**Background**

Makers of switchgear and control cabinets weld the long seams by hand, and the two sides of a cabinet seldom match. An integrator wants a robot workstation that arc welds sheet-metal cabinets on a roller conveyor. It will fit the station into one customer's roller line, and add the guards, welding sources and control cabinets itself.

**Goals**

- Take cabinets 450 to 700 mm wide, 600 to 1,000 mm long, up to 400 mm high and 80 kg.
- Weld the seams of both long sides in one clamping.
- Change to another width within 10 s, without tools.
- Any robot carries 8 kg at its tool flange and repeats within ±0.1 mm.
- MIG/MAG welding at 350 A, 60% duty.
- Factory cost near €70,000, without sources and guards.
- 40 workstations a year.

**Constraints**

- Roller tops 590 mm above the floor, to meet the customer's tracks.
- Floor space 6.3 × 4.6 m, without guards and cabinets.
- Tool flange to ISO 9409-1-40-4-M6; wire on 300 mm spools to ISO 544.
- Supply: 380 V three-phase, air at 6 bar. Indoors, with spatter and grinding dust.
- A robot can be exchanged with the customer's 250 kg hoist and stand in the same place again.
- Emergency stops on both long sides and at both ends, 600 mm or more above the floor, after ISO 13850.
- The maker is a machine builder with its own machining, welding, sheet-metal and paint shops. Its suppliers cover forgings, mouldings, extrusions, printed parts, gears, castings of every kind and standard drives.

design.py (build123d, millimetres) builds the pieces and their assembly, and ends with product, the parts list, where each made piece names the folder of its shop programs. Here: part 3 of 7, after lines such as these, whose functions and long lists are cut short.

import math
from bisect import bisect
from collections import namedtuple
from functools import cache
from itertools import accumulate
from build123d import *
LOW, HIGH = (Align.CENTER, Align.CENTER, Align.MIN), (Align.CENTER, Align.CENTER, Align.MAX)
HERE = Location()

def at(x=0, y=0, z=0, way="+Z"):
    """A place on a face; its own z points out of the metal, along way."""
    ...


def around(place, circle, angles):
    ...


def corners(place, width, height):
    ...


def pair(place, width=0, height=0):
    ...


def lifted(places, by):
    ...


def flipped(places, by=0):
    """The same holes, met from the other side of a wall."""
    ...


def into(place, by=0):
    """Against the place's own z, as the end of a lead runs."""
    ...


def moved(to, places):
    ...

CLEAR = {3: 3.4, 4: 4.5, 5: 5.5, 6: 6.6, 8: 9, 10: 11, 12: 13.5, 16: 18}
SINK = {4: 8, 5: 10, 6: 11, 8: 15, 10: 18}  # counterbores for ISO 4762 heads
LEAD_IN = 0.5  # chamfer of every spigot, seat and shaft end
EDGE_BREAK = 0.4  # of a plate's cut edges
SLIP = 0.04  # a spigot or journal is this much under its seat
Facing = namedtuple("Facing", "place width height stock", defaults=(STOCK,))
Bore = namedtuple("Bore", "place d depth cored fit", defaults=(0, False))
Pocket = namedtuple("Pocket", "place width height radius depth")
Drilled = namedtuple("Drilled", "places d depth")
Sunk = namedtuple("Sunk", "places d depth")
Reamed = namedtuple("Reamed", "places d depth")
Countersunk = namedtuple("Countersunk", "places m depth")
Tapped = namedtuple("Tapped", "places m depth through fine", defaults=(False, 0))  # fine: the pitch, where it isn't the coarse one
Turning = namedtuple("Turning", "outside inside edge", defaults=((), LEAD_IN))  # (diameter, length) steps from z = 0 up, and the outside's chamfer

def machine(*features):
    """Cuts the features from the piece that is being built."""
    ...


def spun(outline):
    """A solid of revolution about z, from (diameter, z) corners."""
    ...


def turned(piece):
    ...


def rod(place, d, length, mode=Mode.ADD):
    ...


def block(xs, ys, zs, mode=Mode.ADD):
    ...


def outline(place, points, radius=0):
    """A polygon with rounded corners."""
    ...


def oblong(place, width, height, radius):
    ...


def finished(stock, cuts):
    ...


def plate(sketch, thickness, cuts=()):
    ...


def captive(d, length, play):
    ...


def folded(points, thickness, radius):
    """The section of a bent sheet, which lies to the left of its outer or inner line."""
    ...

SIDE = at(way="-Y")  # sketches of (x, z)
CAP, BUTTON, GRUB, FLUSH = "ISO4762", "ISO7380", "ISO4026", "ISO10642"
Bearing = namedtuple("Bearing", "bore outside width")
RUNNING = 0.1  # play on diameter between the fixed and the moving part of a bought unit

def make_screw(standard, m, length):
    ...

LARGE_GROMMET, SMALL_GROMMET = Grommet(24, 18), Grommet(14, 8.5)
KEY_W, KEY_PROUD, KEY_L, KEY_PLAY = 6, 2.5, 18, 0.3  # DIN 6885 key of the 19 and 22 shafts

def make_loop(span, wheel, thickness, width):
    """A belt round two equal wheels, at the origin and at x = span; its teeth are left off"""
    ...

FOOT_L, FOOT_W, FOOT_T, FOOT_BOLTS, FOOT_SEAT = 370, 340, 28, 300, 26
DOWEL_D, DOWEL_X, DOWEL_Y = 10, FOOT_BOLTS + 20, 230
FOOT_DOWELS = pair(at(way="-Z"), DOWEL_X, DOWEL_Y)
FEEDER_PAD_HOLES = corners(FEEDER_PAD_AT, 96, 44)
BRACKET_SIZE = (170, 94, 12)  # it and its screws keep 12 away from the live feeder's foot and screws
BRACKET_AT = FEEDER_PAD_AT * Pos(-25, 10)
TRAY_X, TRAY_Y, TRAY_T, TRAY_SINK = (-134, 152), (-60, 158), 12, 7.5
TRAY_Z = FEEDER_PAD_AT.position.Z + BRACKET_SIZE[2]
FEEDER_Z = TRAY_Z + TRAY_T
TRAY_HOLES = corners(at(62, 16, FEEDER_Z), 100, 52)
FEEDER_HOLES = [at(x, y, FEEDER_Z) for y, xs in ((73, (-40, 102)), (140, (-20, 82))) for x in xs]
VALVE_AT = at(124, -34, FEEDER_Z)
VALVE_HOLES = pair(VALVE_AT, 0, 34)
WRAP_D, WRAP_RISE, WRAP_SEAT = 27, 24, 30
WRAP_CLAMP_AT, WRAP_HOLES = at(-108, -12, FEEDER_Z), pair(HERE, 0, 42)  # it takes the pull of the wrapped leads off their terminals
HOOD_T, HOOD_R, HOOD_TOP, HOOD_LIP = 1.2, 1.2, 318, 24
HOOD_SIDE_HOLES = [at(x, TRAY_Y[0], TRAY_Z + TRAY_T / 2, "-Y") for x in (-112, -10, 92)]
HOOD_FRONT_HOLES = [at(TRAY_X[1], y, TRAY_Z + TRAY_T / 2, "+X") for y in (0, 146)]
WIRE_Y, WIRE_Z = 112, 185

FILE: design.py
HOOD_SLOT, GAS_HOLE, GAS_Z = 44, 16, FEEDER_Z + 14
BRACKET_HOLES = lifted(moved(BRACKET_AT.inverse(), FEEDER_PAD_HOLES), BRACKET_SIZE[2])
FEEDER_BRACKET_CUTS = [Drilled(BRACKET_HOLES, CLEAR[6], BRACKET_SIZE[2]), Sunk(BRACKET_HOLES, SINK[6], 6.5),
                       Tapped(lifted(moved(BRACKET_AT.inverse(), TRAY_HOLES), -TRAY_T), 6, BRACKET_SIZE[2], True)]
TRAY_CUTS = [Drilled(TRAY_HOLES, CLEAR[6], TRAY_T), Sunk(TRAY_HOLES, 13, TRAY_SINK), Tapped(FEEDER_HOLES + moved(WRAP_CLAMP_AT, WRAP_HOLES), 5, TRAY_T, True), Tapped(VALVE_HOLES, 4, TRAY_T, True),
             Tapped(HOOD_SIDE_HOLES + HOOD_FRONT_HOLES, 4, 11)]


def feeder_bracket_outline():
    return oblong(HERE, *BRACKET_SIZE[:2], 5)


def make_feeder_bracket():
    with BuildPart() as bracket:
        extrude(feeder_bracket_outline(), BRACKET_SIZE[2])
        machine(*FEEDER_BRACKET_CUTS)
    return bracket.part


def make_insulating_plate():
    with BuildPart() as plate:
        block(TRAY_X, TRAY_Y, (TRAY_Z, FEEDER_Z))
        machine(*TRAY_CUTS)
    return plate.part


HOOD_Y = (TRAY_Y[0] - HOOD_T, TRAY_Y[1] + HOOD_T)
HOOD_RELIEF, HOOD_SEAM = HOOD_T + HOOD_R + 1, HOOD_T + 0.1  # the flanges stop short of each other's bends; below these, the two walls meet in a seam
HOOD_SEAM_TOP = HOOD_TOP - 5


def make_hood():
    """Roof, right wall, front wall and a lip on the left; open behind and on the feeder's side."""
    front = TRAY_X[1] + HOOD_T
    with BuildPart() as hood:
        across = folded([(HOOD_Y[1], HOOD_TOP - HOOD_LIP), (HOOD_Y[1], HOOD_TOP), (HOOD_Y[0], HOOD_TOP), (HOOD_Y[0], TRAY_Z)], HOOD_T, HOOD_R)
        extrude(at(TRAY_X[0], way="+X") * across, front - HOOD_RELIEF - TRAY_X[0])
        along = folded([(front, TRAY_Z), (front, HOOD_TOP), (front - 10, HOOD_TOP)], HOOD_T, HOOD_R)
        extrude(at(y=HOOD_Y[1] - HOOD_RELIEF, way="-Y") * along, HOOD_Y[1] - HOOD_Y[0] - 2 * HOOD_RELIEF)
        block((front - HOOD_RELIEF, front - HOOD_SEAM), (HOOD_Y[0], TRAY_Y[0]), (TRAY_Z, HOOD_SEAM_TOP))
        block((TRAY_X[1], front), (HOOD_Y[0] + HOOD_SEAM, HOOD_Y[0] + HOOD_RELIEF), (TRAY_Z, HOOD_SEAM_TOP))
        with BuildSketch(at(front, WIRE_Y, TRAY_Z, "+X")):
            SlotCenterToCenter(2 * (WIRE_Z - TRAY_Z), HOOD_SLOT, rotation=90)
        extrude(amount=-HOOD_T, mode=Mode.SUBTRACT)
        machine(Drilled(lifted(HOOD_SIDE_HOLES + HOOD_FRONT_HOLES, HOOD_T), CLEAR[4], HOOD_T), Drilled([at(front, VALVE_AT.position.Y, GAS_Z, "+X")], GAS_HOLE, HOOD_T))
    return hood.part


FEED_X, FEED_FACE, FEED_FOOT, FEED_ENDS = 31, 102, 6, (-50, 112)
ROLL_D, ROLL_SPAN, FEED_GEAR_D, FEED_GEAR_Z = 38, 66, 53, 134
FEED_ROLLS = pair(at(FEED_X, FEED_FACE, WIRE_Z - ROLL_D / 2, "+Y"), ROLL_SPAN)
FEED_GEAR_AT = at(FEED_X, FEED_FACE, FEED_GEAR_Z, "+Y")
ENDS = {"rear": -1, "front": 1}
PRESSURE_D, ARM_PIVOT, ARM_BACK, ARM_TIP, ARM_OPEN = 34, (12, 214), 10, 68, 55  # the pressure arms stand open for threading
PRESSURE_ROLL = (ROLL_SPAN / 2 - ARM_PIVOT[0], WIRE_Z + PRESSURE_D / 2 - ARM_PIVOT[1])  # from the pivot, with the arm shut
ARM_CHEEK, ARM_HALF, PIVOT_D = 3.5, 9.5, 6
KNOB_X, KNOB_Z, KNOB_BOLT, KNOB_PIN = 72, 204, 6, 4  # each knob swings up over its arm's tip, and its spring presses the roll on the wire
PRESSURE_ARMS = {end: at(FEED_X + way * ARM_PIVOT[0], WIRE_Y, ARM_PIVOT[1], "-Y") * Rot(0, 0, way * ARM_OPEN) for end, way in ENDS.items()}
PRESSURE_ROLLS = [PRESSURE_ARMS[end] * Pos(way * PRESSURE_ROLL[0], PRESSURE_ROLL[1]) for end, way in ENDS.items()]
FEED_KNOBS = pair(at(FEED_X, WIRE_Y, KNOB_Z, "+Y"), 2 * KNOB_X)
WIRE_INLET_AT, TORCH_SOCKET_AT = at(FEED_ENDS[0], WIRE_Y, WIRE_Z, "-X"), at(FEED_ENDS[1], WIRE_Y, WIRE_Z, "+X")
FEEDER_TAPS = [Tapped([WIRE_INLET_AT, TORCH_SOCKET_AT], 12, 10)]
PALM_W, PALM_T, CRIMP_D, CRIMP_END = 24, 4, 16.5, 55  # a tubular lug for 70 mm2, with a 13 hole
INLET_L, SOCKET_L, SLEEVE_L, STUD_L = 62, 32, 164, 8
TORCH_LUG_AT = TORCH_SOCKET_AT * Rot(0, 0, -140)  # clamped under the torch socket


def make_feeder_frame():
    back, front = FEED_ENDS
    with BuildPart() as frame:
        block(FEED_ENDS, (64, 150), (FEEDER_Z, FEEDER_Z + FEED_FOOT))
        extrude(outline(at(y=FEED_FACE, way="-Y"), [(back, FEEDER_Z), (front, FEEDER_Z), (front, 220), (56, 220), (FEED_X, 240), (6, 220), (back, 220)], 3), 20)
        for xs in ((back, back + 18), (front - 18, front)):  # wire guides and ribs
            block(xs, (FEED_FACE, 124), (FEEDER_Z, 198))
        block((FEED_X - 8, FEED_X + 8), (FEED_FACE, 120), (176, 196))
        for place in PRESSURE_ARMS.values():
            add(place * spun([(0, ARM_HALF + 1), (PIVOT_D, ARM_HALF + 1), (PIVOT_D, -ARM_HALF - 0.2), (10, -ARM_HALF - 0.2), (10, -ARM_HALF - 2), (0, -ARM_HALF - 2)]))
        backs = [(PRESSURE_ARMS[end] * Pos(way * along, ARM_BACK)).position for end, way in ENDS.items() for along in (3, 12)[::way]]
        extrude(outline(at(y=FEED_FACE + 16, way="-Y"), [(p.X, p.Z) for p in backs]), 18)  # the open arms lean on this wedge
        for knob in FEED_KNOBS:
            x = knob.position.X
            for way in (-1, 1):
                block((x + way * (KNOB_BOLT / 2 + 0.2), x + way * 8), (WIRE_Y - 6, WIRE_Y + 6), (196, KNOB_Z + 6))
            block((x - 8, x + 8), (WIRE_Y + 7, 124), (196, KNOB_Z - KNOB_BOLT / 2))
            rod(at(x - 8, WIRE_Y, KNOB_Z, "+X"), KNOB_PIN, 16)
        rod(at(FEED_X - 15, WIRE_Y, WIRE_Z, "+X"), 7, 30)  # the centre guide's tube, and the screws that hold the three guides
        for x, y in ((back + 9, 124), (FEED_X, 120), (front - 9, 124)):
            add(at(x, y, WIRE_Z, "+Y") * make_screw(CAP, 5, 4))
        for side in (-1, 1):  # cast ribs
            extrude(outline(at(y=FEED_FACE + 4, way="-Y"), [(FEED_X + side * x, z) for x, z in ((30, 101), (35, 101), (64, 141), (64, 148))]), 5)
        rod(at(back, WIRE_Y, WIRE_Z, "+X"), 3, front - back, Mode.SUBTRACT)
        for place in (*FEED_ROLLS, FEED_GEAR_AT):
            add(place * spun([*captive(12, 19, RUNNING), (0, 0)]), mode=Mode.SUBTRACT)
        machine(Drilled(lifted(FEEDER_HOLES, FEED_FOOT), CLEAR[5], FEED_FOOT), *FEEDER_TAPS)
    return frame.part


def make_feed_roll():
    with BuildPart() as roll:
        add(spun([*captive(12, 18, 0), (12, 0.5), (ROLL_D, 0.5), (ROLL_D, 9.3), (ROLL_D - 1.4, 10), (ROLL_D, 10.7), (ROLL_D, 16), (0, 16)]))
        with BuildSketch(at(z=16)):
            RegularPolygon(10, 6)
        extrude(amount=8)
    return roll.part


def make_feed_gear():
    return spun([*captive(12, 18, 0), (12, 0.5), (FEED_GEAR_D, 0.5), (FEED_GEAR_D, 8), (24, 8), (22, 16), (0, 16)])


FEED_MOTOR_AT = at(8, 64, 226, "-Y")


def make_feeder_motor():
    with BuildPart() as motor:
        block((-30, 92), (64, FEED_FACE - 20), (FEEDER_Z + 22, 220))
        add(FEED_MOTOR_AT * spun([(0, 0), (150, 0), (150, 26), (128, 40), (56, 44), (52, 66), (0, 66)]))
    return motor.part


def make_pressure_arm(way):
    """About its pivot, as it lies when shut; its z points to the frame."""
    x, y = way * PRESSURE_ROLL[0], PRESSURE_ROLL[1]
    with BuildPart() as arm:
        cheek = [(-7, -5), (10, -22), (30, -25), (38, -12), (46, 2), (46, ARM_BACK), (0, ARM_BACK), (-7, 5)]
        extrude(outline(at(z=-ARM_HALF), [(way * u, v) for u, v in cheek], 2), 2 * ARM_HALF)
        block((way * 40, way * ARM_TIP), (2, ARM_BACK), (KNOB_BOLT / 2 + 0.5, ARM_HALF))
        rod(at(x, y, ARM_CHEEK - ARM_HALF), PRESSURE_D + 2, 2 * (ARM_HALF - ARM_CHEEK), Mode.SUBTRACT)
        rod(at(x, y, -ARM_HALF), 10, 2 * ARM_HALF)
        rod(at(z=-ARM_HALF), PIVOT_D + RUNNING, 2 * ARM_HALF, Mode.SUBTRACT)
    return arm.part


def make_pressure_roll():
    half = ARM_HALF - ARM_CHEEK - 0.2
    return spun([(10 + RUNNING, -half), (PRESSURE_D, -half), (PRESSURE_D, half), (10 + RUNNING, half)])


def make_feed_knob():
    """On its swing bolt, about the bolt's eye; the spring lies in its cup."""
    cup = ARM_PIVOT[1] + ARM_BACK - KNOB_Z
    with BuildPart() as knob:
        add(spun([(0, 3), (KNOB_BOLT, 3), (KNOB_BOLT, cup), (20, cup), (20, cup + 6), (24, cup + 10), (24, 48), (18, 54), (0, 54)]))
        rod(at(-KNOB_BOLT / 2, way="+X"), 10, KNOB_BOLT)
        rod(at(-KNOB_BOLT / 2, way="+X"), KNOB_PIN + RUNNING, KNOB_BOLT, Mode.SUBTRACT)
        with Locations(at(z=cup + 12)), PolarLocations(13, 8):  # flutes
            Cylinder(2.5, 30, align=LOW, mode=Mode.SUBTRACT)
    return knob.part


def make_wrap_clamp():
    with BuildPart() as clamp:
        extrude(oblong(HERE, 24, 58, 5), WRAP_RISE + 20)
        rod(at(-12, 0, WRAP_RISE, "+X"), WRAP_D, 24, Mode.SUBTRACT)
        machine(Drilled(lifted(WRAP_HOLES, WRAP_SEAT), CLEAR[5], WRAP_SEAT), Sunk(lifted(WRAP_HOLES, WRAP_SEAT + 20), SINK[5], 20))
    return clamp.part


def crimp_end(rise):
    return at(CRIMP_END, 0, rise, "+X")


def make_crimp_lug(rise):
    """Its palm lies on z = 0, and its barrel's axis rise above."""
    with BuildPart() as lug:
        with BuildSketch():
            Circle(PALM_W / 2)
            Rectangle(CRIMP_END - 23, PALM_W, align=(Align.MIN, Align.CENTER))
            Circle(6.5, mode=Mode.SUBTRACT)
        extrude(amount=PALM_T)
        rod(into(crimp_end(rise)), CRIMP_D, 26)
    return lug.part


TORCH_LUG_RISE = 9


def make_wire_inlet():
    return spun([(4, -STUD_L), (12, -STUD_L), (12, 0), (26, 0), (26, 40), (20, 43), (20, INLET_L), (4, INLET_L)])


SOCKET_TAP = Tapped([at(z=SOCKET_L)], 16, 10)


def make_torch_socket():
    return finished(spun([(4, -STUD_L - PALM_T), (12, -STUD_L - PALM_T), (12, 0), (28, 0), (28, SOCKET_L), (4, SOCKET_L)]), [SOCKET_TAP])


def make_torch_sleeve():
    return spun([(4, -STUD_L), (16, -STUD_L), (16, 0), (34, 0), (38, 6), (38, 84), (34, SLEEVE_L - 16), (26, SLEEVE_L), (4, SLEEVE_L)])


VALVE_L, NIPPLE_L = 52, 40
VALVE_IN, VALVE_OUT = at(-VALVE_L / 2, 0, GAS_Z - FEEDER_Z, "-X"), at(VALVE_L / 2, 0, GAS_Z - FEEDER_Z, "+X")
VALVE_TAP = Tapped([VALVE_OUT], 8, 10)


def make_gas_valve():
    with BuildPart() as valve:
        block((-12, 12), (-23, 23), (0, 3))
        block((-16, 16), (-10, 10), (0, 24))
        rod(at(z=24), 22, 30)
        rod(into(VALVE_IN), 12, VALVE_L)
        rod(into(VALVE_IN), 4, VALVE_L, Mode.SUBTRACT)
        machine(Drilled(pair(at(z=3), 0, 34), CLEAR[4], 3), VALVE_TAP)
    return valve.part


def make_gas_nipple():
    """It screws into the valve through the hood's front."""
    with BuildPart() as nipple:
        add(spun([(4, -STUD_L), (8, -STUD_L), (8, 0), (11, 0), (11, 26), (8, 28), (8, NIPPLE_L), (4, NIPPLE_L)]))
        with BuildSketch(at(z=6)):
            RegularPolygon(7, 6, major_radius=False)
            Circle(2, mode=Mode.SUBTRACT)
        extrude(amount=12)
    return nipple.part


# ================================================================ pedestal: its origin on the floor under J1, x toward the conveyor

CHANNEL_H, CHANNEL_W, CHANNEL_T = 100, 48, 5
BEAM_L, ANCHOR_SPAN = 1320, 1250
PLINTH_L, PLINTH_W, DECK_T, RIB_Y = 1150, 520, 10, 120
COLUMN_FOOT, COLUMN_BOLTS, COLUMN, COLUMN_WALL, COLUMN_R, HEAD_T = (520, 465, 15), (470, 400), 240, 8, 10, 23
PEDESTAL_H = 630
DECK_Z = 2 * CHANNEL_H + DECK_T
COLUMN_Z = DECK_Z + COLUMN_FOOT[2]
COLUMN_L = PEDESTAL_H - HEAD_T - COLUMN_Z
GUSSET, GUSSET_T = [(0, 0), (110, 0), (110, 85), (58, 315), (0, 315)], 10
RIB_L = PLINTH_W - 2 * CHANNEL_W


def channel(length, mitre=0):
    """Along x, standing on z = 0; the web's back lies in y = 0 and the flanges look to +y."""
    with BuildPart() as bar:
        with BuildSketch(at(way="+X")):
            Rectangle(CHANNEL_W, CHANNEL_H, align=Align.MIN)
            with Locations((CHANNEL_T, CHANNEL_T)):
                Rectangle(CHANNEL_W, CHANNEL_H - 2 * CHANNEL_T, align=Align.MIN, mode=Mode.SUBTRACT)
        extrude(amount=length / 2, both=True)
        for end in (-1, 1) if mitre else ():
            extrude(outline(HERE, [(end * length / 2, 0), (end * length / 2, 60), (end * (length / 2 - 60), 60)]), CHANNEL_H, mode=Mode.SUBTRACT)
    return bar.part


def square_tube(length, size, wall, radius):
    """Along x, about its middle."""
    with BuildPart() as tube:
        with BuildSketch(at(way="+X")):
            RectangleRounded(size, size, radius)
            RectangleRounded(size - 2 * wall, size - 2 * wall, radius - wall, mode=Mode.SUBTRACT)
        extrude(amount=length / 2, both=True)
    return tube.part


def pierced(width, height, radius, *holes):
    """A rectangular blank with round holes, given as (places, diameter)."""
    with BuildSketch() as sketch:
        RectangleRounded(width, height, radius)
        for places, d in holes:
            with Locations(*[(p.position.X, p.position.Y) for p in places]):
                Circle(d / 2, mode=Mode.SUBTRACT)
    return sketch.sketch

BEAM_CUTS = [Drilled(pair(at(0, 26, CHANNEL_H), ANCHOR_SPAN), CLEAR[16], CHANNEL_T), Drilled(pair(at(0, 26, 0, "-Z"), ANCHOR_SPAN), CLEAR[16], CHANNEL_T)]


def make_floor_beam():
    return finished(channel(BEAM_L), BEAM_CUTS)


PLINTH_SIDE_CUTS = [Drilled(pair(at(0, (PLINTH_W - COLUMN_BOLTS[0]) / 2, CHANNEL_H), COLUMN_BOLTS[1]), CLEAR[16], CHANNEL_T)]  # the column's bolts pass deck and flange


def make_plinth_side():
    return finished(channel(PLINTH_L, 45), PLINTH_SIDE_CUTS)


def make_plinth_end():
    return channel(PLINTH_W, 45)


def make_plinth_rib():
    return channel(RIB_L)


COLUMN_HOLES = corners(HERE, *COLUMN_BOLTS)


def deck_outline():
    return pierced(PLINTH_W, PLINTH_L, 2, (corners(HERE, 400, 760), 12), (COLUMN_HOLES, CLEAR[16]))


def make_plinth_deck():
    return plate(deck_outline(), DECK_T)


def column_foot_outline():
    return pierced(*COLUMN_FOOT[:2], 5, (COLUMN_HOLES, CLEAR[16]), ([HERE], 60))  # the middle hole vents the column


def make_column_foot():
    return plate(column_foot_outline(), COLUMN_FOOT[2])


def make_column():
    return square_tube(COLUMN_L, COLUMN, COLUMN_WALL, COLUMN_R)


def gusset_outline():
    return outline(HERE, GUSSET)


def make_gusset():
    return plate(gusset_outline(), GUSSET_T)


HEAD_STOCK, HEAD_ISLAND, HEAD_SEAT = 2, 140, 120  # the seat of the arm is milled flat after welding, round an island that stands in the base's hollow
HEAD_FACINGS = [Facing(place * Pos(0, (HEAD_ISLAND + HEAD_SEAT) / 2), HEAD_ISLAND + 2 * HEAD_SEAT * (k < 2), HEAD_SEAT, HEAD_STOCK)
                for k, place in enumerate(around(at(z=HEAD_T), 0, (0, 180, 90, 270)))]
HEAD_VENTS = Drilled(corners(at(z=HEAD_T + HEAD_STOCK), 100, 100), CLEAR[8], HEAD_T + HEAD_STOCK)  # they also hold the plate on the mill
COLUMN_HEAD_CUTS = [Tapped(corners(at(z=HEAD_T), FOOT_BOLTS, FOOT_BOLTS), 16, HEAD_T, True), Reamed(flipped(moved(Pos(0, 0, HEAD_T), FOOT_DOWELS)), DOWEL_D, HEAD_T)]


def column_head_outline():
    return pierced(FOOT_L + 6, FOOT_W + 6, 6)


def make_column_head():
    with BuildPart() as head:
        extrude(column_head_outline(), HEAD_T + HEAD_STOCK)
        machine(HEAD_VENTS, *HEAD_FACINGS, *COLUMN_HEAD_CUTS)
        chamfer(head.faces().filter_by(Plane.XY).group_by(Axis.Z)[-2].sort_by(SortBy.AREA)[-1].outer_wire().edges(), EDGE_BREAK)
    return head.part


# ================================================================ conveyor: x along it, its middle at the origin

BED_L, BED_W, PANEL_T = 5540, 1320, 2  # the right end mirrors the left
TUBE, TUBE_WALL, TUBE_R = 40, 4, 5
FRAME_LOW, FRAME_TOP = 115, 485
FRAME_L, FRAME_Y = BED_L - 2 * PANEL_T, BED_W / 2 - PANEL_T - TUBE / 2
CROSS_L, POST_L = 2 * FRAME_Y - TUBE, FRAME_TOP - FRAME_LOW - 2 * TUBE
TUBE_Z = (FRAME_LOW + TUBE / 2, FRAME_TOP - TUBE / 2)
END_X, FEET_X = (FRAME_L - TUBE) / 2, (-2690, -915, 915, 2690)
RAIL_Y = BED_W / 2 - CHANNEL_W
ROLLER_D, ROLLER_Z, AXLE_D = 60, 560, 15
ROLLER_PITCH, WIDE_GAP = 88.7, 126.8  # 7 and 10 pitches of 08B chain, less 0.2 for slack
ROLLER_RUNS = (6, 8, 6, 9)  # rollers between the wide gaps, from the middle out
HALF_X = [ROLLER_PITCH * (k + 0.5) + (WIDE_GAP - ROLLER_PITCH) * sum(k >= n for n in accumulate(ROLLER_RUNS)) for k in range(sum(ROLLER_RUNS))]
ROLLER_X = [-x for x in HALF_X[::-1]] + HALF_X
SCREW_X, GUIDE_X, ENTRY_X = [HALF_X[n - 1] + WIDE_GAP / 2 for n in list(accumulate(ROLLER_RUNS))[:-1]]
SCREW_XS = (-SCREW_X, SCREW_X, -ENTRY_X)  # a lead screw each side of the station; a third holds the bars where the work comes in
GAPS = [(a + b) / 2 for a, b in zip(ROLLER_X, ROLLER_X[1:])]
WINDOW_X, INNER_Y, INNER_T, INNER_H = 255, 166, 12, 95  # the opening in the middle; the narrowest cabinet, 400 wide, still runs on the short rollers
LONG_X, SHORT_X = [x for x in ROLLER_X if abs(x) > WINDOW_X], [x for x in ROLLER_X if abs(x) < WINDOW_X]
CROSS_Z, SERVO_Z = 550, 540  # the lead screws and the guide shaft pass between the two runs of a chain
PANEL_SEAM, PANEL_H, PANEL_EDGE = 1430, FRAME_TOP - FRAME_LOW - 2, 24
INNER_PANEL_L, OUTER_PANEL_L = PANEL_SEAM - 2, BED_L / 2 - PANEL_SEAM - 1
PANEL_Z = (FRAME_LOW + FRAME_TOP) / 2
INNER_PANEL_X, OUTER_PANEL_X = PANEL_SEAM / 2, (BED_L - OUTER_PANEL_L) / 2


def panel_holes(length):
    return [Pos(x, z - PANEL_Z) for x in (PANEL_EDGE - length / 2, 0, length / 2 - PANEL_EDGE) for z in TUBE_Z]


PANEL_XS = [side * middle + x for side in (-1, 1) for middle, length in ((INNER_PANEL_X, INNER_PANEL_L), (OUTER_PANEL_X, OUTER_PANEL_L)) for x in (PANEL_EDGE - length / 2, 0, length / 2 - PANEL_EDGE)]
END_PANEL_L = 2 * FRAME_Y + TUBE
END_PANEL_YS = (-560, 0, 560)
PANEL_TAPS = Tapped([at(x, -TUBE / 2, 0, "-Y") for x in PANEL_XS], 4, TUBE_WALL, True)
END_TUBE_CUTS = [Tapped([at(y, -TUBE / 2, 0, "-Y") for y in END_PANEL_YS], 4, TUBE_WALL, True)]
BAR_Y, BAR_W, BAR_TRAVEL = 280, 40, (-120, 75)  # the guide bars' inner faces stand 800 to 410 apart
# Side rails and inner rails are screwed on from beneath through wide holes. They slide RAIL_PLAY and INNER_PLAY each way, and are tightened once the axles have drawn them together
RAIL_PLAY, INNER_PLAY, RAIL_BOLT_XS = 1.5, 1, [side * x for side in (-1, 1) for x in (350, 1100, 1850, 2600)]
BLOCK_YS, BLOCK_BOLTS, STOP_RAIL_Y = {"near": 600, "far": 545}, 18, 82
# Beside each lead screw each bar runs on a profile rail of size 20, which takes its weight and the clamps' tilt, between two end stops
TRACK_W, TRACK_H, TRACK_L, TRACK_PITCH, TRACK_SINK = 20, 17.5, 290, 60, 8.5
CARRIAGE, CARRIAGE_HOLES, CARRIAGE_Y, SADDLE, END_STOP = (44, 92, 30), (32, 50), BAR_Y + BAR_W + 14.5, (48, 96, 6), (40, 20, 36)
TRACK_Y, TRACK_HOLES = CARRIAGE_Y - sum(BAR_TRAVEL) / 2, [Pos(0, TRACK_PITCH * k) for k in range(-2, 3)]
END_STOP_YS = [CARRIAGE_Y - end + way * (SADDLE[1] + END_STOP[1]) / 2 for end, way in zip(BAR_TRAVEL, (1, -1))]


def from_beneath(places, hole, head):
    """Holes in a tube's upper wall, and in its lower one, which the screws' heads pass."""
    return [Drilled(lifted(places, TUBE / 2), hole, TUBE_WALL), Drilled(flipped(places, -TUBE / 2), head, TUBE_WALL)]


UPPER_TUBE_CUTS = [PANEL_TAPS, *from_beneath([Pos(x, 0) for x in RAIL_BOLT_XS], 8 + 2 * RAIL_PLAY, 20)]
LOWER_TUBE_CUTS = [PANEL_TAPS, Drilled([at(x, 0, -TUBE / 2, "-Z") for x in FEET_X], 20, TUBE_WALL)]
STATION_TUBE_CUTS = [*from_beneath(pair(HERE, 2 * STOP_RAIL_Y), CLEAR[6], SINK[6]), *from_beneath(pair(HERE, 2 * INNER_Y + INNER_T), 6 + 2 * INNER_PLAY, 16)]
SPINDLE_TUBE_YS = [-BLOCK_YS["near"], BLOCK_YS["far"], *(side * y for side in (-1, 1) for y in END_STOP_YS)]
SPINDLE_TUBE_CUTS = [*from_beneath([*pair(HERE, 2 * STOP_RAIL_Y), *(hole for y in SPINDLE_TUBE_YS for hole in pair(Pos(y, 0), 0, BLOCK_BOLTS))], CLEAR[6], SINK[6]),
                     Tapped([at(side * TRACK_Y + hole.position.Y, 0, TUBE / 2) for side in (-1, 1) for hole in TRACK_HOLES], 5, TUBE_WALL, True)]


def frame_tube(length):
    return square_tube(length, TUBE, TUBE_WALL, TUBE_R)


def make_upper_tube():
    return finished(frame_tube(FRAME_L), UPPER_TUBE_CUTS)


def make_lower_tube():
    return finished(frame_tube(FRAME_L), LOWER_TUBE_CUTS)


def make_post():
    return frame_tube(POST_L)


def make_cross_tube():
    return frame_tube(CROSS_L)


def make_end_tube():
    return finished(frame_tube(CROSS_L), END_TUBE_CUTS)


def make_station_tube():
    return finished(frame_tube(CROSS_L), STATION_TUBE_CUTS)


def make_spindle_tube():
    return finished(frame_tube(CROSS_L), SPINDLE_TUBE_CUTS)


PAD_T, FOOT_PLATE_T = 10, 16
FOOT_PLATE_CUTS = [Tapped([at(z=FOOT_PLATE_T)], 16, FOOT_PLATE_T, True)]


def foot_plate_outline():
    return pierced(60, 34, 3)


def make_foot_plate():
    return plate(foot_plate_outline(), FOOT_PLATE_T, FOOT_PLATE_CUTS)


FOOT_H = 138


def make_levelling_foot():
    return spun([(0, 0), (72, 0), (72, 24), (62, 32), (26, 46), (22, 56), (16, 56), (16, FOOT_H - 1), (14, FOOT_H), (0, FOOT_H)])


# the side rails, each in its own frame: the far one as it lies, the near one turned about z
SPACER_HOLES, SPACER_L, SERVO_PLATE, SERVO_LEADS = corners(Pos(0, -4), 74, 76), 48, (94, 104, 10), pair(Pos(0, -40), 20)  # the power and the encoder lead
COVER_L, GUARD_L, GUARD_T = 830, FRAME_L / 4 - 1, 1.5
COVER_XS, GUARD_XS = (-380, 0, 380), (-600, 0, 600)
GUARDS = [Pos(k * FRAME_L / 8, 0) for k in (-3, -1, 1, 3)]

PILLAR_L, PILLAR_STUD = 50, 6  # hexagon pillars on the far rail: inside for the finger plates, outside for the entry chain's cover
FINGER_SCREW_XS, FINGER_SCREW_Z = (11, 748, 1407, 2066, 2690), 510
FINGER_DATUM, SCREW_FLOAT = FINGER_SCREW_XS[2], 1.5  # the middle screw locates finger plate and pan; the others pass slots, this much longer each way
ENTRY_MIDDLE, ENTRY_SPAN = -(ENTRY_X + SCREW_X) / 2, ENTRY_X - SCREW_X
ENTRY_COVER_HOLES = [*corners(Pos(ENTRY_MIDDLE, 534), ENTRY_SPAN + 88, 64), Pos(ENTRY_MIDDLE, 502)]
FLANGE_BEARING_HOLES, FLANGE_BEARING_T = pair(HERE, 53), 6.5
# Emergency stops: one each side of the station and one at each end look up from brackets, their heads above 600 as ISO 13850 asks
BUTTON_XS, BUTTON_Y, BUTTON_Z, BUTTON_HOLES, BUTTON_FOOT, BUTTON_LEAD = {"near": -700, "far": 133}, 500, 524, pair(HERE, 80), 3, Pos(0, -18)


def on_web(x, z):
    """In a rail's own frame, between its flanges: the place's own y is up."""
    return at(x, CHANNEL_T, z - FRAME_TOP, "+Y") * Rot(0, 0, 180)


def button_cuts(place):
    return [Tapped(moved(place, BUTTON_HOLES), 4, CHANNEL_T, True), Drilled([place * BUTTON_LEAD], SMALL_GROMMET.hole, CHANNEL_T)]


def rail_cuts(turn, screw_xs):
    return [Drilled([*(on_web(x, ROLLER_Z) for x in ROLLER_X), on_web(-turn * GUIDE_X, CROSS_Z)], CLEAR[8], CHANNEL_T), Drilled([on_web(turn * x, CROSS_Z) for x in screw_xs], 20, CHANNEL_T),
            Drilled([at(x, FRAME_Y - RAIL_Y, 0, "-Z") for x in RAIL_BOLT_XS], CLEAR[8], CHANNEL_T)]


NEAR_BUTTON_AT, FAR_BUTTON_AT, END_BUTTON_AT = (on_web(x, BUTTON_Z) for x in (-BUTTON_XS["near"], BUTTON_XS["far"], -BUTTON_Y))
FLANGE_BEARINGS = [on_web(x, CROSS_Z) for x in SCREW_XS[::2]]
FINGER_PILLARS, COVER_PILLARS = [on_web(end * x, FINGER_SCREW_Z) for end in (-1, 1) for x in FINGER_SCREW_XS], [on_web(hole.position.X, hole.position.Y) for hole in ENTRY_COVER_HOLES]
FAR_RAIL_CUTS = [*rail_cuts(1, SCREW_XS[::2]), *button_cuts(FAR_BUTTON_AT), Tapped([guard * at(x, 30, CHANNEL_H) for guard in GUARDS for x in GUARD_XS], 5, CHANNEL_T, True),
                 Tapped([*FINGER_PILLARS, *COVER_PILLARS, *(place * hole for place in FLANGE_BEARINGS for hole in FLANGE_BEARING_HOLES)], 5, CHANNEL_T, True)]
NEAR_RAIL_CUTS = [*rail_cuts(-1, SCREW_XS[:2]), *button_cuts(NEAR_BUTTON_AT), Tapped([at(x, 30, CHANNEL_H) for x in COVER_XS], 5, CHANNEL_T, True),
                  Drilled(moved(on_web(0, SERVO_Z), SERVO_LEADS), SMALL_GROMMET.hole, CHANNEL_T), Tapped(moved(on_web(0, SERVO_Z), SPACER_HOLES), 5, CHANNEL_T, True)]
END_RAIL_L = 2 * RAIL_Y - 4 * RAIL_PLAY
END_RAIL_CUTS = button_cuts(END_BUTTON_AT)
RAIL_CAP = (CHANNEL_W - CHANNEL_T, CHANNEL_H - 2 * CHANNEL_T - 0.5, 4)  # it closes each end of a side rail
INNER_RAIL_CUTS = [Tapped(pair(at(0, -INNER_H / 2, INNER_T / 2, "-Y"), 2 * WINDOW_X), 6, 15)]


def make_far_rail():
    return finished(channel(FRAME_L), FAR_RAIL_CUTS)


def make_near_rail():
    return finished(channel(FRAME_L), NEAR_RAIL_CUTS)


def make_end_rail():
    return finished(channel(END_RAIL_L), END_RAIL_CUTS)


def rail_cap_outline():
    return pierced(*RAIL_CAP[:2], 2)


def make_rail_cap():
    return plate(rail_cap_outline(), RAIL_CAP[2])


BUTTON_BRACKET_T, BUTTON_BRACKET_W, BUTTON_BRACKET_L, BUTTON_BRACKET_Y, BUTTON_ENTRY = 4, 96, 116, (-9, 19), 16
BUTTON_SEAT = at(0, BUTTON_BRACKET_Y[1], 82, "+Y")
BUTTON_BRACKET_TAPS = Tapped(moved(BUTTON_SEAT, BUTTON_HOLES), 4, BUTTON_BRACKET_T, True)


def make_button_bracket():
    low, top = BUTTON_BRACKET_Y
    with BuildPart() as bracket:
        extrude(at(way="+X") * folded([(low, 0), (top, 0), (top, BUTTON_BRACKET_L)], BUTTON_BRACKET_T, BUTTON_BRACKET_T), BUTTON_BRACKET_W / 2, both=True)
        machine(Drilled(lifted(BUTTON_HOLES, BUTTON_BRACKET_T), CLEAR[4], BUTTON_BRACKET_T), Drilled([BUTTON_SEAT], BUTTON_ENTRY, BUTTON_BRACKET_T), BUTTON_BRACKET_TAPS)
    return bracket.part


def make_button_box():
    with BuildPart() as box:
        extrude(oblong(HERE, 94, 66, 6), BUTTON_FOOT)
        extrude(oblong(HERE, 66, 66, 6), 48)
        rod(HERE, BUTTON_ENTRY, 5, Mode.SUBTRACT)
        machine(Drilled(lifted(BUTTON_HOLES, BUTTON_FOOT), CLEAR[4], BUTTON_FOOT))
    return box.part


def make_stop_button():
    return spun([(0, 48), (28, 48), (28, 66), (40, 68), (40, 76), (30, 80), (0, 81)])


def inner_rail_outline():
    return pierced(2 * WINDOW_X + 30, INNER_H, 2, ([Pos(x, ROLLER_Z - FRAME_TOP - INNER_H / 2) for x in SHORT_X], CLEAR[8]))


def make_inner_rail():
    return plate(inner_rail_outline(), INNER_T, INNER_RAIL_CUTS)


def outer_panel_outline():
    return pierced(OUTER_PANEL_L, PANEL_H, 2, (panel_holes(OUTER_PANEL_L), CLEAR[4]))


def make_outer_panel():
    return plate(outer_panel_outline(), PANEL_T)


def inner_panel_outline(*holes):
    return pierced(INNER_PANEL_L, PANEL_H, 2, (panel_holes(INNER_PANEL_L), CLEAR[4]), *holes)


def make_inner_panel():
    return plate(inner_panel_outline(), PANEL_T)


AIR_X, AIR_Z, AIR_HOLES, AIR_HOSE = -1175, 298, pair(Pos(6, 36), 0, 14), Pos(109, 0)
AIR_IN, AIR_OUT = at(-62, 0, 36, "-X"), AIR_HOSE * at(z=8, way="-Z")  # filter and regulator first, then the lubricator and an elbow into the panel
AIR_PANEL_AT = Pos(AIR_X + INNER_PANEL_X, AIR_Z - PANEL_Z, PANEL_T)


def air_panel_outline():
    return inner_panel_outline(([AIR_PANEL_AT * AIR_HOSE], SMALL_GROMMET.hole), (moved(AIR_PANEL_AT, AIR_HOLES), CLEAR[5]))


def make_air_panel():
    return plate(air_panel_outline(), PANEL_T)


def end_panel_outline():
    return pierced(END_PANEL_L, PANEL_H, 2, ([Pos(y, z - PANEL_Z) for y in END_PANEL_YS for z in TUBE_Z], CLEAR[4]))


def make_end_panel():
    return plate(end_panel_outline(), PANEL_T)


RATING_T, RATING_AT = 0.8, at(-1310, -BED_W / 2, 250, "-Y")


def rating_plate_outline():
    return pierced(110, 96, 3)


def make_rating_plate():
    return plate(rating_plate_outline(), RATING_T)


def make_air_unit():
    """Filter and lubricator, on the panel's face: y up, z out of it."""
    with BuildPart() as unit:
        block((-4, 16), (0, 52), (0, 3))
        block((-54, 54), (-20, 20), (3, 62))
        for x, d, length in ((-27, 44, 92), (30, 50, 88)):
            add(at(x, -20, 36, "-Y") * spun([(0, 0), (d, 0), (d, length - 22), (d - 10, length - 6), (d - 24, length), (0, length)]))
            rod(at(x, -20, 36, "-Y"), d + 6, 14)  # the bowl's collar, and the sight slots of its guard
            for turn in (-80, 0, 80):
                machine(Pocket(at(x, -58, 36) * Rot(0, turn, 0) * Pos(0, 0, d / 2), 12, 26, 4, 3))
        rod(at(-27, -108, 36, "-Y"), 12, 16)
        add(at(30, 20, 44, "+Y") * spun([(0, 0), (22, 0), (22, 8), (16, 10), (16, 24), (10, 30), (0, 30)]))  # the lubricator's sight dome
        rod(at(46, 20, 24, "+Y"), 12, 12)  # and its filling plug
        rod(at(54, 0, 36, "+X"), 16, 44)
        rod(at(98, 0, 36, "+X"), 24, 22)
        rod(into(AIR_OUT), 16, 28)
        rod(into(AIR_IN), 16, 8)
        rod(into(AIR_IN), 8, 175, Mode.SUBTRACT)
        rod(into(AIR_OUT), 7.5, 28, Mode.SUBTRACT)
        machine(Drilled(lifted(AIR_HOLES, 3), CLEAR[5], 3))
    return unit.part


def make_regulator():
    with BuildPart() as regulator:
        add(at(-27, 20, 36, "+Y") * spun([(0, 0), (50, 0), (50, 16), (40, 18), (36, 62), (30, 64), (0, 64)]))
    return regulator.part


def make_gauge():
    return at(-27, 0, 62) * spun([(0, 0), (14, 0), (14, 8), (42, 10), (42, 30), (36, 30), (36, 28), (0, 28)])


DUCT_X, DUCT_Z, DUCT, DUCT_SLOTS = (740, 2720), 520, 32, 98


def make_cable_duct():
    with BuildPart() as duct:
        add(square_tube(DUCT_X[1] - DUCT_X[0], DUCT, 1.5, 2))
        with Locations((0, 0, DUCT / 2)), GridLocations(20, 1, DUCT_SLOTS, 1):
            Box(6, DUCT - 8, 6, mode=Mode.SUBTRACT)
    return duct.part


# rollers lie along their own z, which points to the far rail; twin 08B sprockets of 14 teeth
SPROCKET_D, SPROCKET_TEETH, SPROCKET_T, CHAIN_PITCH, ROLLER_HUB = 62, 14, 6, 12.7, 42
CHAIN_ROWS = (595, 577)  # each loop joins two neighbours, in the outer and the inner row by turns
DRIVE_CHAIN_Y = CHAIN_ROWS[1]
PAN_Y = RAIL_Y - PILLAR_L - GUARD_T  # the chains run in a closed case: the guard above, a pan beneath, and a finger plate in front, 3 behind the rollers' tubes
FINGER_Y = PAN_Y - GUARD_T
SHORT_END = INNER_Y + INNER_T
ROLLER_ENDS = {"long": (-RAIL_Y, RAIL_Y), "far": (SHORT_END, RAIL_Y), "near": (-RAIL_Y, -SHORT_END)}


def toothed(place, d, teeth, thickness):
    with BuildSketch() as sketch:
        Circle(d / 2)
        with PolarLocations(0.47 * d, teeth, 180 / teeth):
            Circle(0.95 * d / teeth, mode=Mode.SUBTRACT)
    extrude(place * sketch.sketch, thickness)


def axle_taps(kind):
    return Tapped([at(z=ROLLER_ENDS[kind][0], way="-Z"), at(z=ROLLER_ENDS[kind][1])], 8, 15)


def axle_line(kind, play):
    low, high = ROLLER_ENDS[kind]
    d = AXLE_D + play
    return [(0, low), (d, low), (d, low + 10 - play), (d + 10, low + 10 - play), (d + 10, low + 20 + play), (d, low + 20 + play),
            (d, high - 24 - play), (d + 10, high - 24 - play), (d + 10, high - 14 + play), (d, high - 14 + play), (d, high), (0, high)]


def make_roller_axle(kind):
    return finished(spun(axle_line(kind, 0)), [axle_taps(kind)])


def make_roller(kind):
    low, high = ROLLER_ENDS[kind][0] + 6, ROLLER_ENDS[kind][1] - 6
    end = high if kind == "near" else FINGER_Y - 3
    with BuildPart() as roller:
        add(Pos(0, 0, low) * turned(Turning([(ROLLER_D, end - low)])))
        if kind != "near":
            rod(at(z=end), ROLLER_HUB, high - end)
            for y in CHAIN_ROWS:
                toothed(at(z=y - SPROCKET_T / 2), SPROCKET_D, SPROCKET_TEETH, SPROCKET_T)
        rod(at(z=low + 24), ROLLER_D - 4, end - low - 48, Mode.SUBTRACT)
        add(spun(axle_line(kind, RUNNING)), mode=Mode.SUBTRACT)
    return roller.part


GUARD_LINE = [(BED_W / 2, FRAME_TOP + CHANNEL_H), (626, FRAME_TOP + CHANNEL_H), (626, 602), (548, 602)]
GUARD_HOLES = [at(x, RAIL_Y + 30, FRAME_TOP + CHANNEL_H + GUARD_T) for x in GUARD_XS]
COVER_LINE = [(-RAIL_Y, FRAME_TOP + CHANNEL_H + GUARD_T), (-BED_W / 2 - 3.5, FRAME_TOP + CHANNEL_H + GUARD_T), (-BED_W / 2 - 3.5, FRAME_TOP + 2)]
COVER_HOLES, COVER_SLOT = [at(x, -RAIL_Y - 30, FRAME_TOP + CHANNEL_H + GUARD_T) for x in COVER_XS], (90, 581)


def make_chain_guard():
    with BuildPart() as guard:
        extrude(at(way="+X") * folded(GUARD_LINE[::-1], GUARD_T, GUARD_T), GUARD_L / 2, both=True)
        machine(Drilled(GUARD_HOLES, CLEAR[5], GUARD_T))
    return guard.part


HALVES = {"Left": -1, "Right": 1}
FINGER_X, FINGER_Z, FINGER_PLAY = (1, 2716), (FRAME_TOP + 3, GUARD_LINE[-1][1] - 2), 2
FINGER_TAB, FINGER_NOTCH = GUARD_LINE[1][0] - 3, (RAIL_Y - 1, FRAME_TOP + CHANNEL_H + 2)  # its end is folded back over the rail
PAN_X, PAN_LINE = (1, 2712), [(PAN_Y, ROLLER_Z - ROLLER_HUB / 2 - FINGER_PLAY), (PAN_Y, FRAME_TOP), (RAIL_Y - 3, FRAME_TOP)]
PAN_NOTCH_X, PAN_NOTCH_Z, PAN_LEAD_AT = (2550, 2660), FRAME_TOP + 7, at(BUTTON_XS["far"], 588, FRAME_TOP + GUARD_T)  # ways of the drive chain and of the far stop button's lead


def finger_holes(end):
    return [at(end * x, FINGER_Y, FINGER_SCREW_Z, "-Y") for x in FINGER_SCREW_XS]


def finger_screw_slots(end):
    """In (x, z)."""
    with BuildSketch() as slots:
        with Locations((end * FINGER_DATUM, FINGER_SCREW_Z)):
            Circle(CLEAR[5] / 2)
        with Locations(*[(end * x, FINGER_SCREW_Z) for x in FINGER_SCREW_XS if x != FINGER_DATUM]):
            SlotCenterToCenter(2 * SCREW_FLOAT, CLEAR[5])
    return slots.sketch


def finger_slots(end):
    """In (x, z): open downward, over each roller's hub and each shaft."""
    shafts = [(x, CROSS_Z, d) for x, d in ((-SCREW_X, SCREW_BEARING.bore), (-GUIDE_X, GUIDE_D), (-ENTRY_X, SCREW_BEARING.bore))]
    with BuildSketch() as slots:
        for x, z, d in [*((x, ROLLER_Z, ROLLER_HUB) for x in ROLLER_X), *shafts]:
            if end * x > 0:
                SlotCenterPoint((x, FRAME_TOP), (x, z), d + 2 * FINGER_PLAY)
    return slots.sketch


def make_finger_plate(end):
    first, last = (end * x for x in FINGER_X)
    with BuildPart() as comb:
        extrude(at(z=FINGER_Z[0]) * folded([(first, FINGER_Y), (last, FINGER_Y), (last, FINGER_TAB)][::end], GUARD_T, GUARD_T), FINGER_Z[1] - FINGER_Z[0])
        extrude(at(y=FINGER_Y, way="-Y") * finger_slots(end), -GUARD_T, mode=Mode.SUBTRACT)
        block((first, last), (FINGER_NOTCH[0], FINGER_TAB), (FINGER_Z[0], FINGER_NOTCH[1]), Mode.SUBTRACT)
        extrude(at(y=FINGER_Y, way="-Y") * finger_screw_slots(end), -GUARD_T, mode=Mode.SUBTRACT)
    return comb.part


def make_chain_pan(end):
    with BuildPart() as pan:
        extrude(at(end * PAN_X[0], way="+X") * folded(PAN_LINE, GUARD_T, GUARD_T), end * (PAN_X[1] - PAN_X[0]))
        extrude(at(y=PAN_Y, way="-Y") * finger_screw_slots(end), -GUARD_T, mode=Mode.SUBTRACT)
        if end > 0:
            block(PAN_NOTCH_X, (PAN_Y, RAIL_Y), (FRAME_TOP, PAN_NOTCH_Z), Mode.SUBTRACT)
            machine(Drilled([PAN_LEAD_AT], SMALL_GROMMET.hole, GUARD_T))
    return pan.part


PILLAR_TAP = Tapped([at(z=PILLAR_L)], 5, 10)


def make_pillar():
    with BuildPart() as pillar:
        with BuildSketch():
            RegularPolygon(4, 6, major_radius=False)
        extrude(amount=PILLAR_L)
        rod(at(way="-Z"), 5, PILLAR_STUD)
        machine(PILLAR_TAP)
    return pillar.part


def make_drive_cover():
    with BuildPart() as cover:
        extrude(at(way="+X") * folded(COVER_LINE, GUARD_T, GUARD_T), COVER_L / 2, both=True)
        block((-COVER_SLOT[0] / 2, COVER_SLOT[0] / 2), (-BED_W / 2 - 5, -BED_W / 2), (FRAME_TOP, COVER_SLOT[1]), Mode.SUBTRACT)
        machine(Drilled(COVER_HOLES, CLEAR[5], GUARD_T))
    return cover.part


# the roller drive and the services under the bed
SHELF_SPAN, SHELF, SHELF_Z = 200, (240, 200, PAD_T), FRAME_LOW + TUBE
GEARMOTOR_HOLES, GEARMOTOR_RISE, GEARMOTOR_SHAFT = corners(HERE, 120, 130), 72, 25
DRIVE_LINKS, TAKE_UP = 70, (5, 35)  # the gearmotor slides 5 in to close the chain, and 35 out, which takes up 3.5% of wear or two links
DRIVE_CENTRES = (DRIVE_LINKS - SPROCKET_TEETH) / 2 * CHAIN_PITCH
DRIVE_X = ROLLER_X[-1] - math.sqrt(DRIVE_CENTRES ** 2 - (ROLLER_Z - SHELF_Z - PAD_T - GEARMOTOR_RISE) ** 2)
SHELF_X = DRIVE_X - (TAKE_UP[1] - TAKE_UP[0]) / 2
GEARMOTOR_AT = at(DRIVE_X, 490, SHELF_Z + PAD_T)
SERVICES_AT = at(FEET_X[1] - SHELF_SPAN / 2, 0, SHELF_Z + PAD_T) * Rot(0, 0, 90)
TERMINALS_AT = at(SHELF_X, -480, SHELF_Z + PAD_T)
SHELF_EARTH = Pos(-30, 88) * Rot(0, 0, 180)
SHELF_CUTS = [Tapped(lifted(GEARMOTOR_HOLES, PAD_T), 8, PAD_T, True), Tapped(lifted([SHELF_EARTH], PAD_T), 6, PAD_T, True)]


def shelf_outline():
    return pierced(*SHELF[:2], 5)


def make_shelf():
    return plate(shelf_outline(), PAD_T, SHELF_CUTS)


def shelf_foot(slot=20):
    """Slotted, so that the gearmotor slides to tension its chain."""
    with BuildSketch() as foot:
        RectangleRounded(144 + slot, 154, 8)
        with Locations(*GEARMOTOR_HOLES):
            SlotCenterToCenter(slot, CLEAR[8], mode=Mode.SUBTRACT)
    extrude(foot.sketch, 8)


GEARMOTOR_OUT = at(0, 52, GEARMOTOR_RISE, "+Y")


def make_gearmotor():
    with BuildPart() as unit:
        shelf_foot(sum(TAKE_UP))
        extrude(oblong(at(0, 0, 88, "-Y"), 140, 168, 18), 52, both=True)
        add(at(-70, 0, GEARMOTOR_RISE + 63, "-X") * spun([(0, 0), (90, 0), (90, 22), (160, 24), (160, 40), (150, 44), (150, 210), (156, 212), (156, 270), (120, 286), (0, 286)]))
        block((-230, -140), (-45, 45), (200, 256))
        add(GEARMOTOR_OUT * spun([*captive(GEARMOTOR_SHAFT, 90, RUNNING), (0, 0)]), mode=Mode.SUBTRACT)
    return unit.part


KEYS = {15: (5, 2), 25: (8, 3)}  # DIN 6885: the key's width, and how far it stands out of the shaft


def make_output_shaft(d, length, reach):
    width, proud = KEYS[d]
    with BuildPart() as shaft:
        add(spun([*captive(d, length - 1, 0), (d, reach - LEAD_IN), (d - 2 * LEAD_IN, reach), (0, reach)]))
        block((0, d / 2 + proud), (-width / 2, width / 2), (12, reach - 1))
    return shaft.part


Sprocket = namedtuple("Sprocket", "d teeth thickness hub length bore m pitch")
DRIVE_SPROCKET = Sprocket(SPROCKET_D, SPROCKET_TEETH, SPROCKET_T, 44, 24, GEARMOTOR_SHAFT, 6, CHAIN_PITCH)  # 08B
SCREW_SPROCKET = Sprocket(44, 13, 5, 28, 15, 15, 5, 9.525)  # 06B


def sprocket_tap(s):
    return Tapped([at(s.hub / 2, 0, (s.length + s.thickness) / 2, "+X")], s.m, (s.hub - s.bore) / 2 + 1.5, True)


def make_sprocket(s):
    with BuildPart() as sprocket:
        toothed(HERE, s.d, s.teeth, s.thickness)
        rod(HERE, s.hub, s.length)
        rod(HERE, s.bore, s.length, Mode.SUBTRACT)
        width, proud = KEYS[s.bore]
        block((0, s.bore / 2 + proud + KEY_PLAY), (-width / 2, width / 2), (0, s.length), Mode.SUBTRACT)
        machine(sprocket_tap(s))
    return sprocket.part


def chain_band(s):
    """The pitch circle, and the depth of the chain's plates."""
    return s.pitch / math.sin(math.pi / s.teeth), 0.9 * s.pitch


def make_chain(span, s):
    """Round two equal sprockets, its plates either side of the teeth; the links are drawn as one band"""
    circle, depth = chain_band(s)
    with BuildPart() as chain:
        add(make_loop(span, circle - depth, depth, s.thickness + 6))
        with BuildSketch(), Locations((span / 2, 0)):
            SlotCenterToCenter(span, s.d)
        extrude(amount=s.thickness / 2 + 0.4, both=True, mode=Mode.SUBTRACT)
    return chain.part


# A roller in an upright slot lifts the lower run of each lead screw's chain. Set for a new chain, it has more than one pitch in hand
IDLER_D, IDLER_W, IDLER_COLLAR, IDLER_X, IDLER_SET, IDLER_SLOT = 20, 30, 9, 38, -21.5, (-25, -5)  # from the sprocket's axis
IDLER_TAP = Tapped([at(way="-Z")], 6, 16)


def make_idler_axle():
    end = IDLER_COLLAR + IDLER_W
    return finished(spun([(0, 0), (14, 0), (14, IDLER_COLLAR - 0.1), (10, IDLER_COLLAR - 0.1), (10, end - 1.9), (14, end - 1.9), (14, end), (0, end)]), [IDLER_TAP])


def make_idler():
    return spun([(d, IDLER_COLLAR + z) for d, z in ((10 + RUNNING, 0), (IDLER_D, 0), (IDLER_D, IDLER_W), (15, IDLER_W), (15, IDLER_W - 2), (10 + RUNNING, IDLER_W - 2))])


def lifted_loop(span, radius, roller, reach):
    """Round two wheels of that radius, the lower run passing over a roller; reach is a wheel's radius and the roller's together."""
    centres, roller = (Vector(0, 0), Vector(span, 0)), Vector(roller)
    normals = [(roller - centre).normalized().rotate(Axis.Z, way * math.degrees(math.acos(reach / (roller - centre).length))) for centre, way in zip(centres, (-1, 1))]
    leave, meet = [centre + normal * radius for centre, normal in zip(centres, normals)], [roller - normal * (reach - radius) for normal in normals]
    with BuildSketch() as loop:
        with BuildLine():
            Line((0, radius), (span, radius))
            for centre, way, first, last in zip(centres, (-1, 1), leave, meet):
                ThreePointArc(centre + (0, radius), centre + (way * radius, 0), first)
                Line(first, last)
            RadiusArc(*meet, reach - radius)
        make_face()
    return loop.sketch


def make_screw_chain(span, slope):
    """Its roller stands by the sprocket at the origin; the other sprocket lies slope degrees higher."""
    s, roller = SCREW_SPROCKET, Vector(IDLER_X, IDLER_SET).rotate(Axis.Z, -slope)
    circle, depth = chain_band(s)
    with BuildPart() as chain:
        for d, width, mode in ((circle + depth, s.thickness + 6, Mode.ADD), (circle - depth, s.thickness + 6, Mode.SUBTRACT), (s.d, s.thickness + 0.8, Mode.SUBTRACT)):
            extrude(lifted_loop(span, d / 2, roller, (circle + depth + IDLER_D) / 2), width / 2, both=True, mode=mode)
    return chain.part


VALVES, VALVE_PITCH, MANIFOLD_END = 8, 20, 82
ZONE_REGULATOR_AT, ZONE_REGULATOR, ZONE_KNOB = at(0, 61, 8), (60, 30, 40), (24, 26)  # on the manifold's side; it feeds the near clamps' valves at 3 bar


def make_valve_terminal():
    with BuildPart() as terminal:
        shelf_foot()
        block((-MANIFOLD_END, MANIFOLD_END), (-46, 46), (8, 40))
        with Locations((0, 0, 40)), GridLocations(VALVE_PITCH, 1, VALVES, 1):
            Box(18, 92, 34, align=LOW)
        with Locations(ZONE_REGULATOR_AT):
            Box(*ZONE_REGULATOR, align=LOW)
        rod(ZONE_REGULATOR_AT * Pos(0, 0, ZONE_REGULATOR[2]), *ZONE_KNOB)
    return terminal.part


def make_terminal_box():
    with BuildPart() as box:
        shelf_foot()
        extrude(oblong(at(z=8), 200, 104, 8), 80)
    return box.part


# the guide bars and their drive
BAR_X, BAR_Z, BAR_H, MOUNT_BACK = (-2120, 980), 596, 20, 34  # MOUNT_BACK: from the inner face to the clamps' screws
BAR_MIDDLE, BAR_L = sum(BAR_X) / 2, BAR_X[1] - BAR_X[0]
CARRIER_X = (-GUIDE_X, *SCREW_XS)
CLAMPS = {"near": (-525, -200, 130, 280), "far": (-525, -200, 280)}  # each far clamp has a near one opposite
CLAMP_X, CLAMP_BOLTS, CARRIER_BOLTS = sorted({x for xs in CLAMPS.values() for x in xs}), 72, 52
CLAMP_GAPS = {x: GAPS[bisect(GAPS, x + CLAMP_BOLTS / 2)] for x in CLAMP_X}  # each clamp's hoses go down between the next two rollers
RETURN_GAPS = [GAPS[bisect(GAPS, x) + step] for x, step in zip(CLAMPS["near"][-2:], (-2, 1))]  # and the two return cables before and behind their clamps
HOSE_GUIDE_HOLES = pair(HERE, 0, 18)
BAR_CUTS = [Tapped([p for x in CARRIER_X for p in pair(at(x - BAR_MIDDLE, BAR_W / 2, 0, "+Y"), CARRIER_BOLTS)], 6, 14),
            Tapped([p for x in CLAMP_X for p in pair(at(x - BAR_MIDDLE, MOUNT_BACK - BAR_W / 2, BAR_H / 2), CLAMP_BOLTS)], 6, BAR_H, True),
            Tapped([at(x - BAR_MIDDLE, 0, BAR_H / 2) * hole for x in (*CLAMP_GAPS.values(), *RETURN_GAPS) for hole in HOSE_GUIDE_HOLES], 5, BAR_H, True)]
NOSE_L, NOSE_ANGLE = 120, 15  # where the work comes in, the inner face opens to a welded nose


def make_guide_bar():
    with BuildPart() as bar:
        Box(BAR_L, BAR_W, BAR_H)
        machine(*BAR_CUTS)
    return bar.part


def bar_nose_outline():
    flare = NOSE_L * math.tan(math.radians(NOSE_ANGLE))
    with BuildSketch() as sketch:
        Polygon((0, -BAR_W / 2), (0, BAR_W / 2), (-NOSE_L, BAR_W / 2), (-NOSE_L, flare - BAR_W / 2), align=None)
        fillet(sketch.vertices().group_by(Axis.X)[0], 3)
    return sketch.sketch


def make_bar_nose():
    return plate(bar_nose_outline(), BAR_H)


CARRIER_T, CARRIER_W, CARRIER_HEAD, BUSH_D, BUSH_L, BUSH_FLANGE, BUSH_HOLES = 25, 48, 76, 32, 42, 6, 44
CARRIER_RISE, CARRIER_LOW, SADDLE_BOLTS = BAR_Z - CROSS_Z, FRAME_TOP + CARRIAGE[2] + SADDLE[2] - CROSS_Z, 30
CARRIER = [(-CARRIER_W / 2, CARRIER_LOW), (CARRIER_W / 2, CARRIER_LOW), (CARRIER_W / 2, CARRIER_RISE), (CARRIER_HEAD / 2, CARRIER_RISE), (CARRIER_HEAD / 2, CARRIER_RISE + BAR_H),
           (-CARRIER_HEAD / 2, CARRIER_RISE + BAR_H), (-CARRIER_HEAD / 2, CARRIER_RISE), (-CARRIER_W / 2, CARRIER_RISE)]
CARRIER_HOLES = pair(at(0, CARRIER_RISE + BAR_H / 2, CARRIER_T), CARRIER_BOLTS)
CARRIER_CUTS = [Bore(at(z=CARRIER_T), BUSH_D, CARRIER_T, 0, True), Drilled(CARRIER_HOLES, CLEAR[6], CARRIER_T), Sunk(CARRIER_HOLES, SINK[6], 7), Tapped(pair(at(way="-Z"), 0, BUSH_HOLES), 4, 12)]
CARRIER_FOOT_TAPS = Tapped(pair(at(0, CARRIER_LOW, CARRIER_T / 2, "-Y"), SADDLE_BOLTS), 6, 12)
SADDLE_HOLES = corners(at(z=SADDLE[2]), *CARRIAGE_HOLES)
SADDLE_SCREWS = pair(at(0, BAR_Y + BAR_W + CARRIER_T / 2 - CARRIAGE_Y, 0, "-Z"), SADDLE_BOLTS)
SADDLE_CUTS = [Drilled(SADDLE_HOLES, CLEAR[5], SADDLE[2]), Countersunk(SADDLE_SCREWS, 6, SADDLE[2])]
CARRIAGE_TAPS = Tapped(corners(at(z=CARRIAGE[2]), *CARRIAGE_HOLES), 5, 6)
BLOCK_HOLES = pair(at(way="-Z"), BLOCK_BOLTS)
END_STOP_CUTS = [Tapped(BLOCK_HOLES, 6, 15)]


def carrier_outline():
    return outline(HERE, CARRIER, 5.2)


def make_carrier():
    return plate(carrier_outline(), CARRIER_T, [*CARRIER_CUTS, CARRIER_FOOT_TAPS])


def saddle_outline():
    return pierced(*SADDLE[:2], 3)


def make_saddle():
    return plate(saddle_outline(), SADDLE[2], SADDLE_CUTS)


def track_section(play):
    right = [(TRACK_W / 2, 0), (TRACK_W / 2, 7), (TRACK_W / 2 - 3, 10), (TRACK_W / 2, 13), (TRACK_W / 2, TRACK_H + play)]
    return outline(SIDE, [*((x + play, z) for x, z in right), *((-x - play, z) for x, z in right[::-1])])


def make_profile_rail():
    with BuildPart() as rail:
        extrude(track_section(0), TRACK_L / 2, both=True)
        machine(Drilled(lifted(TRACK_HOLES, TRACK_H), 6, TRACK_H), Sunk(lifted(TRACK_HOLES, TRACK_H), 9.5, TRACK_SINK))
    return rail.part


def make_carriage():
    width, length, height = CARRIAGE
    with BuildPart() as carriage:
        block((-width / 2, width / 2), (-33, 33), (4.6, height))
        block((0.5 - width / 2, width / 2 - 0.5), (-length / 2, length / 2), (4.6, height - 1))
        extrude(track_section(RUNNING / 2), length / 2, both=True, mode=Mode.SUBTRACT)
        machine(CARRIAGE_TAPS)
    return carriage.part


def make_end_stop():
    with BuildPart() as stop:
        Box(*END_STOP, align=LOW)
        machine(*END_STOP_CUTS)
    return stop.part


LEAD_D, LEAD, GUIDE_D = 20, 4, 20  # Tr20x4
SCREW_BEARING = Bearing(15, 32, 9)  # 6002; the near one stands just inside the rail, close to the sprocket
BLOCK_W, BLOCK_T = 50, 20
LEAD_ENDS = {side: y - BLOCK_T / 2 for side, y in BLOCK_YS.items()}
SCREW_CHAIN_Y = (630, 646)  # where the sprockets' teeth begin, left and right; the entry screw's chain runs as far out as the right one, in the far rail
SPROCKET_END = SCREW_CHAIN_Y[1] + SCREW_SPROCKET.length

def make_flanged_bush(bore):
    with BuildPart() as bush:
        with BuildSketch():
            SlotOverall(BUSH_HOLES + 12, BUSH_D + 4, rotation=90)
        extrude(amount=-BUSH_FLANGE)
        add(turned(Turning([(BUSH_D - SLIP, BUSH_L - BUSH_FLANGE)])))
        rod(at(z=-BUSH_FLANGE), bore, BUSH_L, Mode.SUBTRACT)
        machine(Drilled(pair(HERE, 0, BUSH_HOLES), CLEAR[4], BUSH_FLANGE))
    return bush.part


LEAD_KEY_W, LEAD_KEY_PROUD = KEYS[SCREW_BEARING.bore]
LEAD_KEY_AT = {side: at(SCREW_BEARING.bore / 2 + LEAD_KEY_PROUD - LEAD_KEY_W, 0, way * (SCREW_CHAIN_Y[0] + SPROCKET_END) / 2, "+X") for side, way in (("near", 1), ("far", -1))}


@cache
def make_key():
    with BuildPart() as key:
        with BuildSketch():
            SlotOverall(28, LEAD_KEY_W, rotation=90)
        extrude(amount=LEAD_KEY_W)
    return key.part
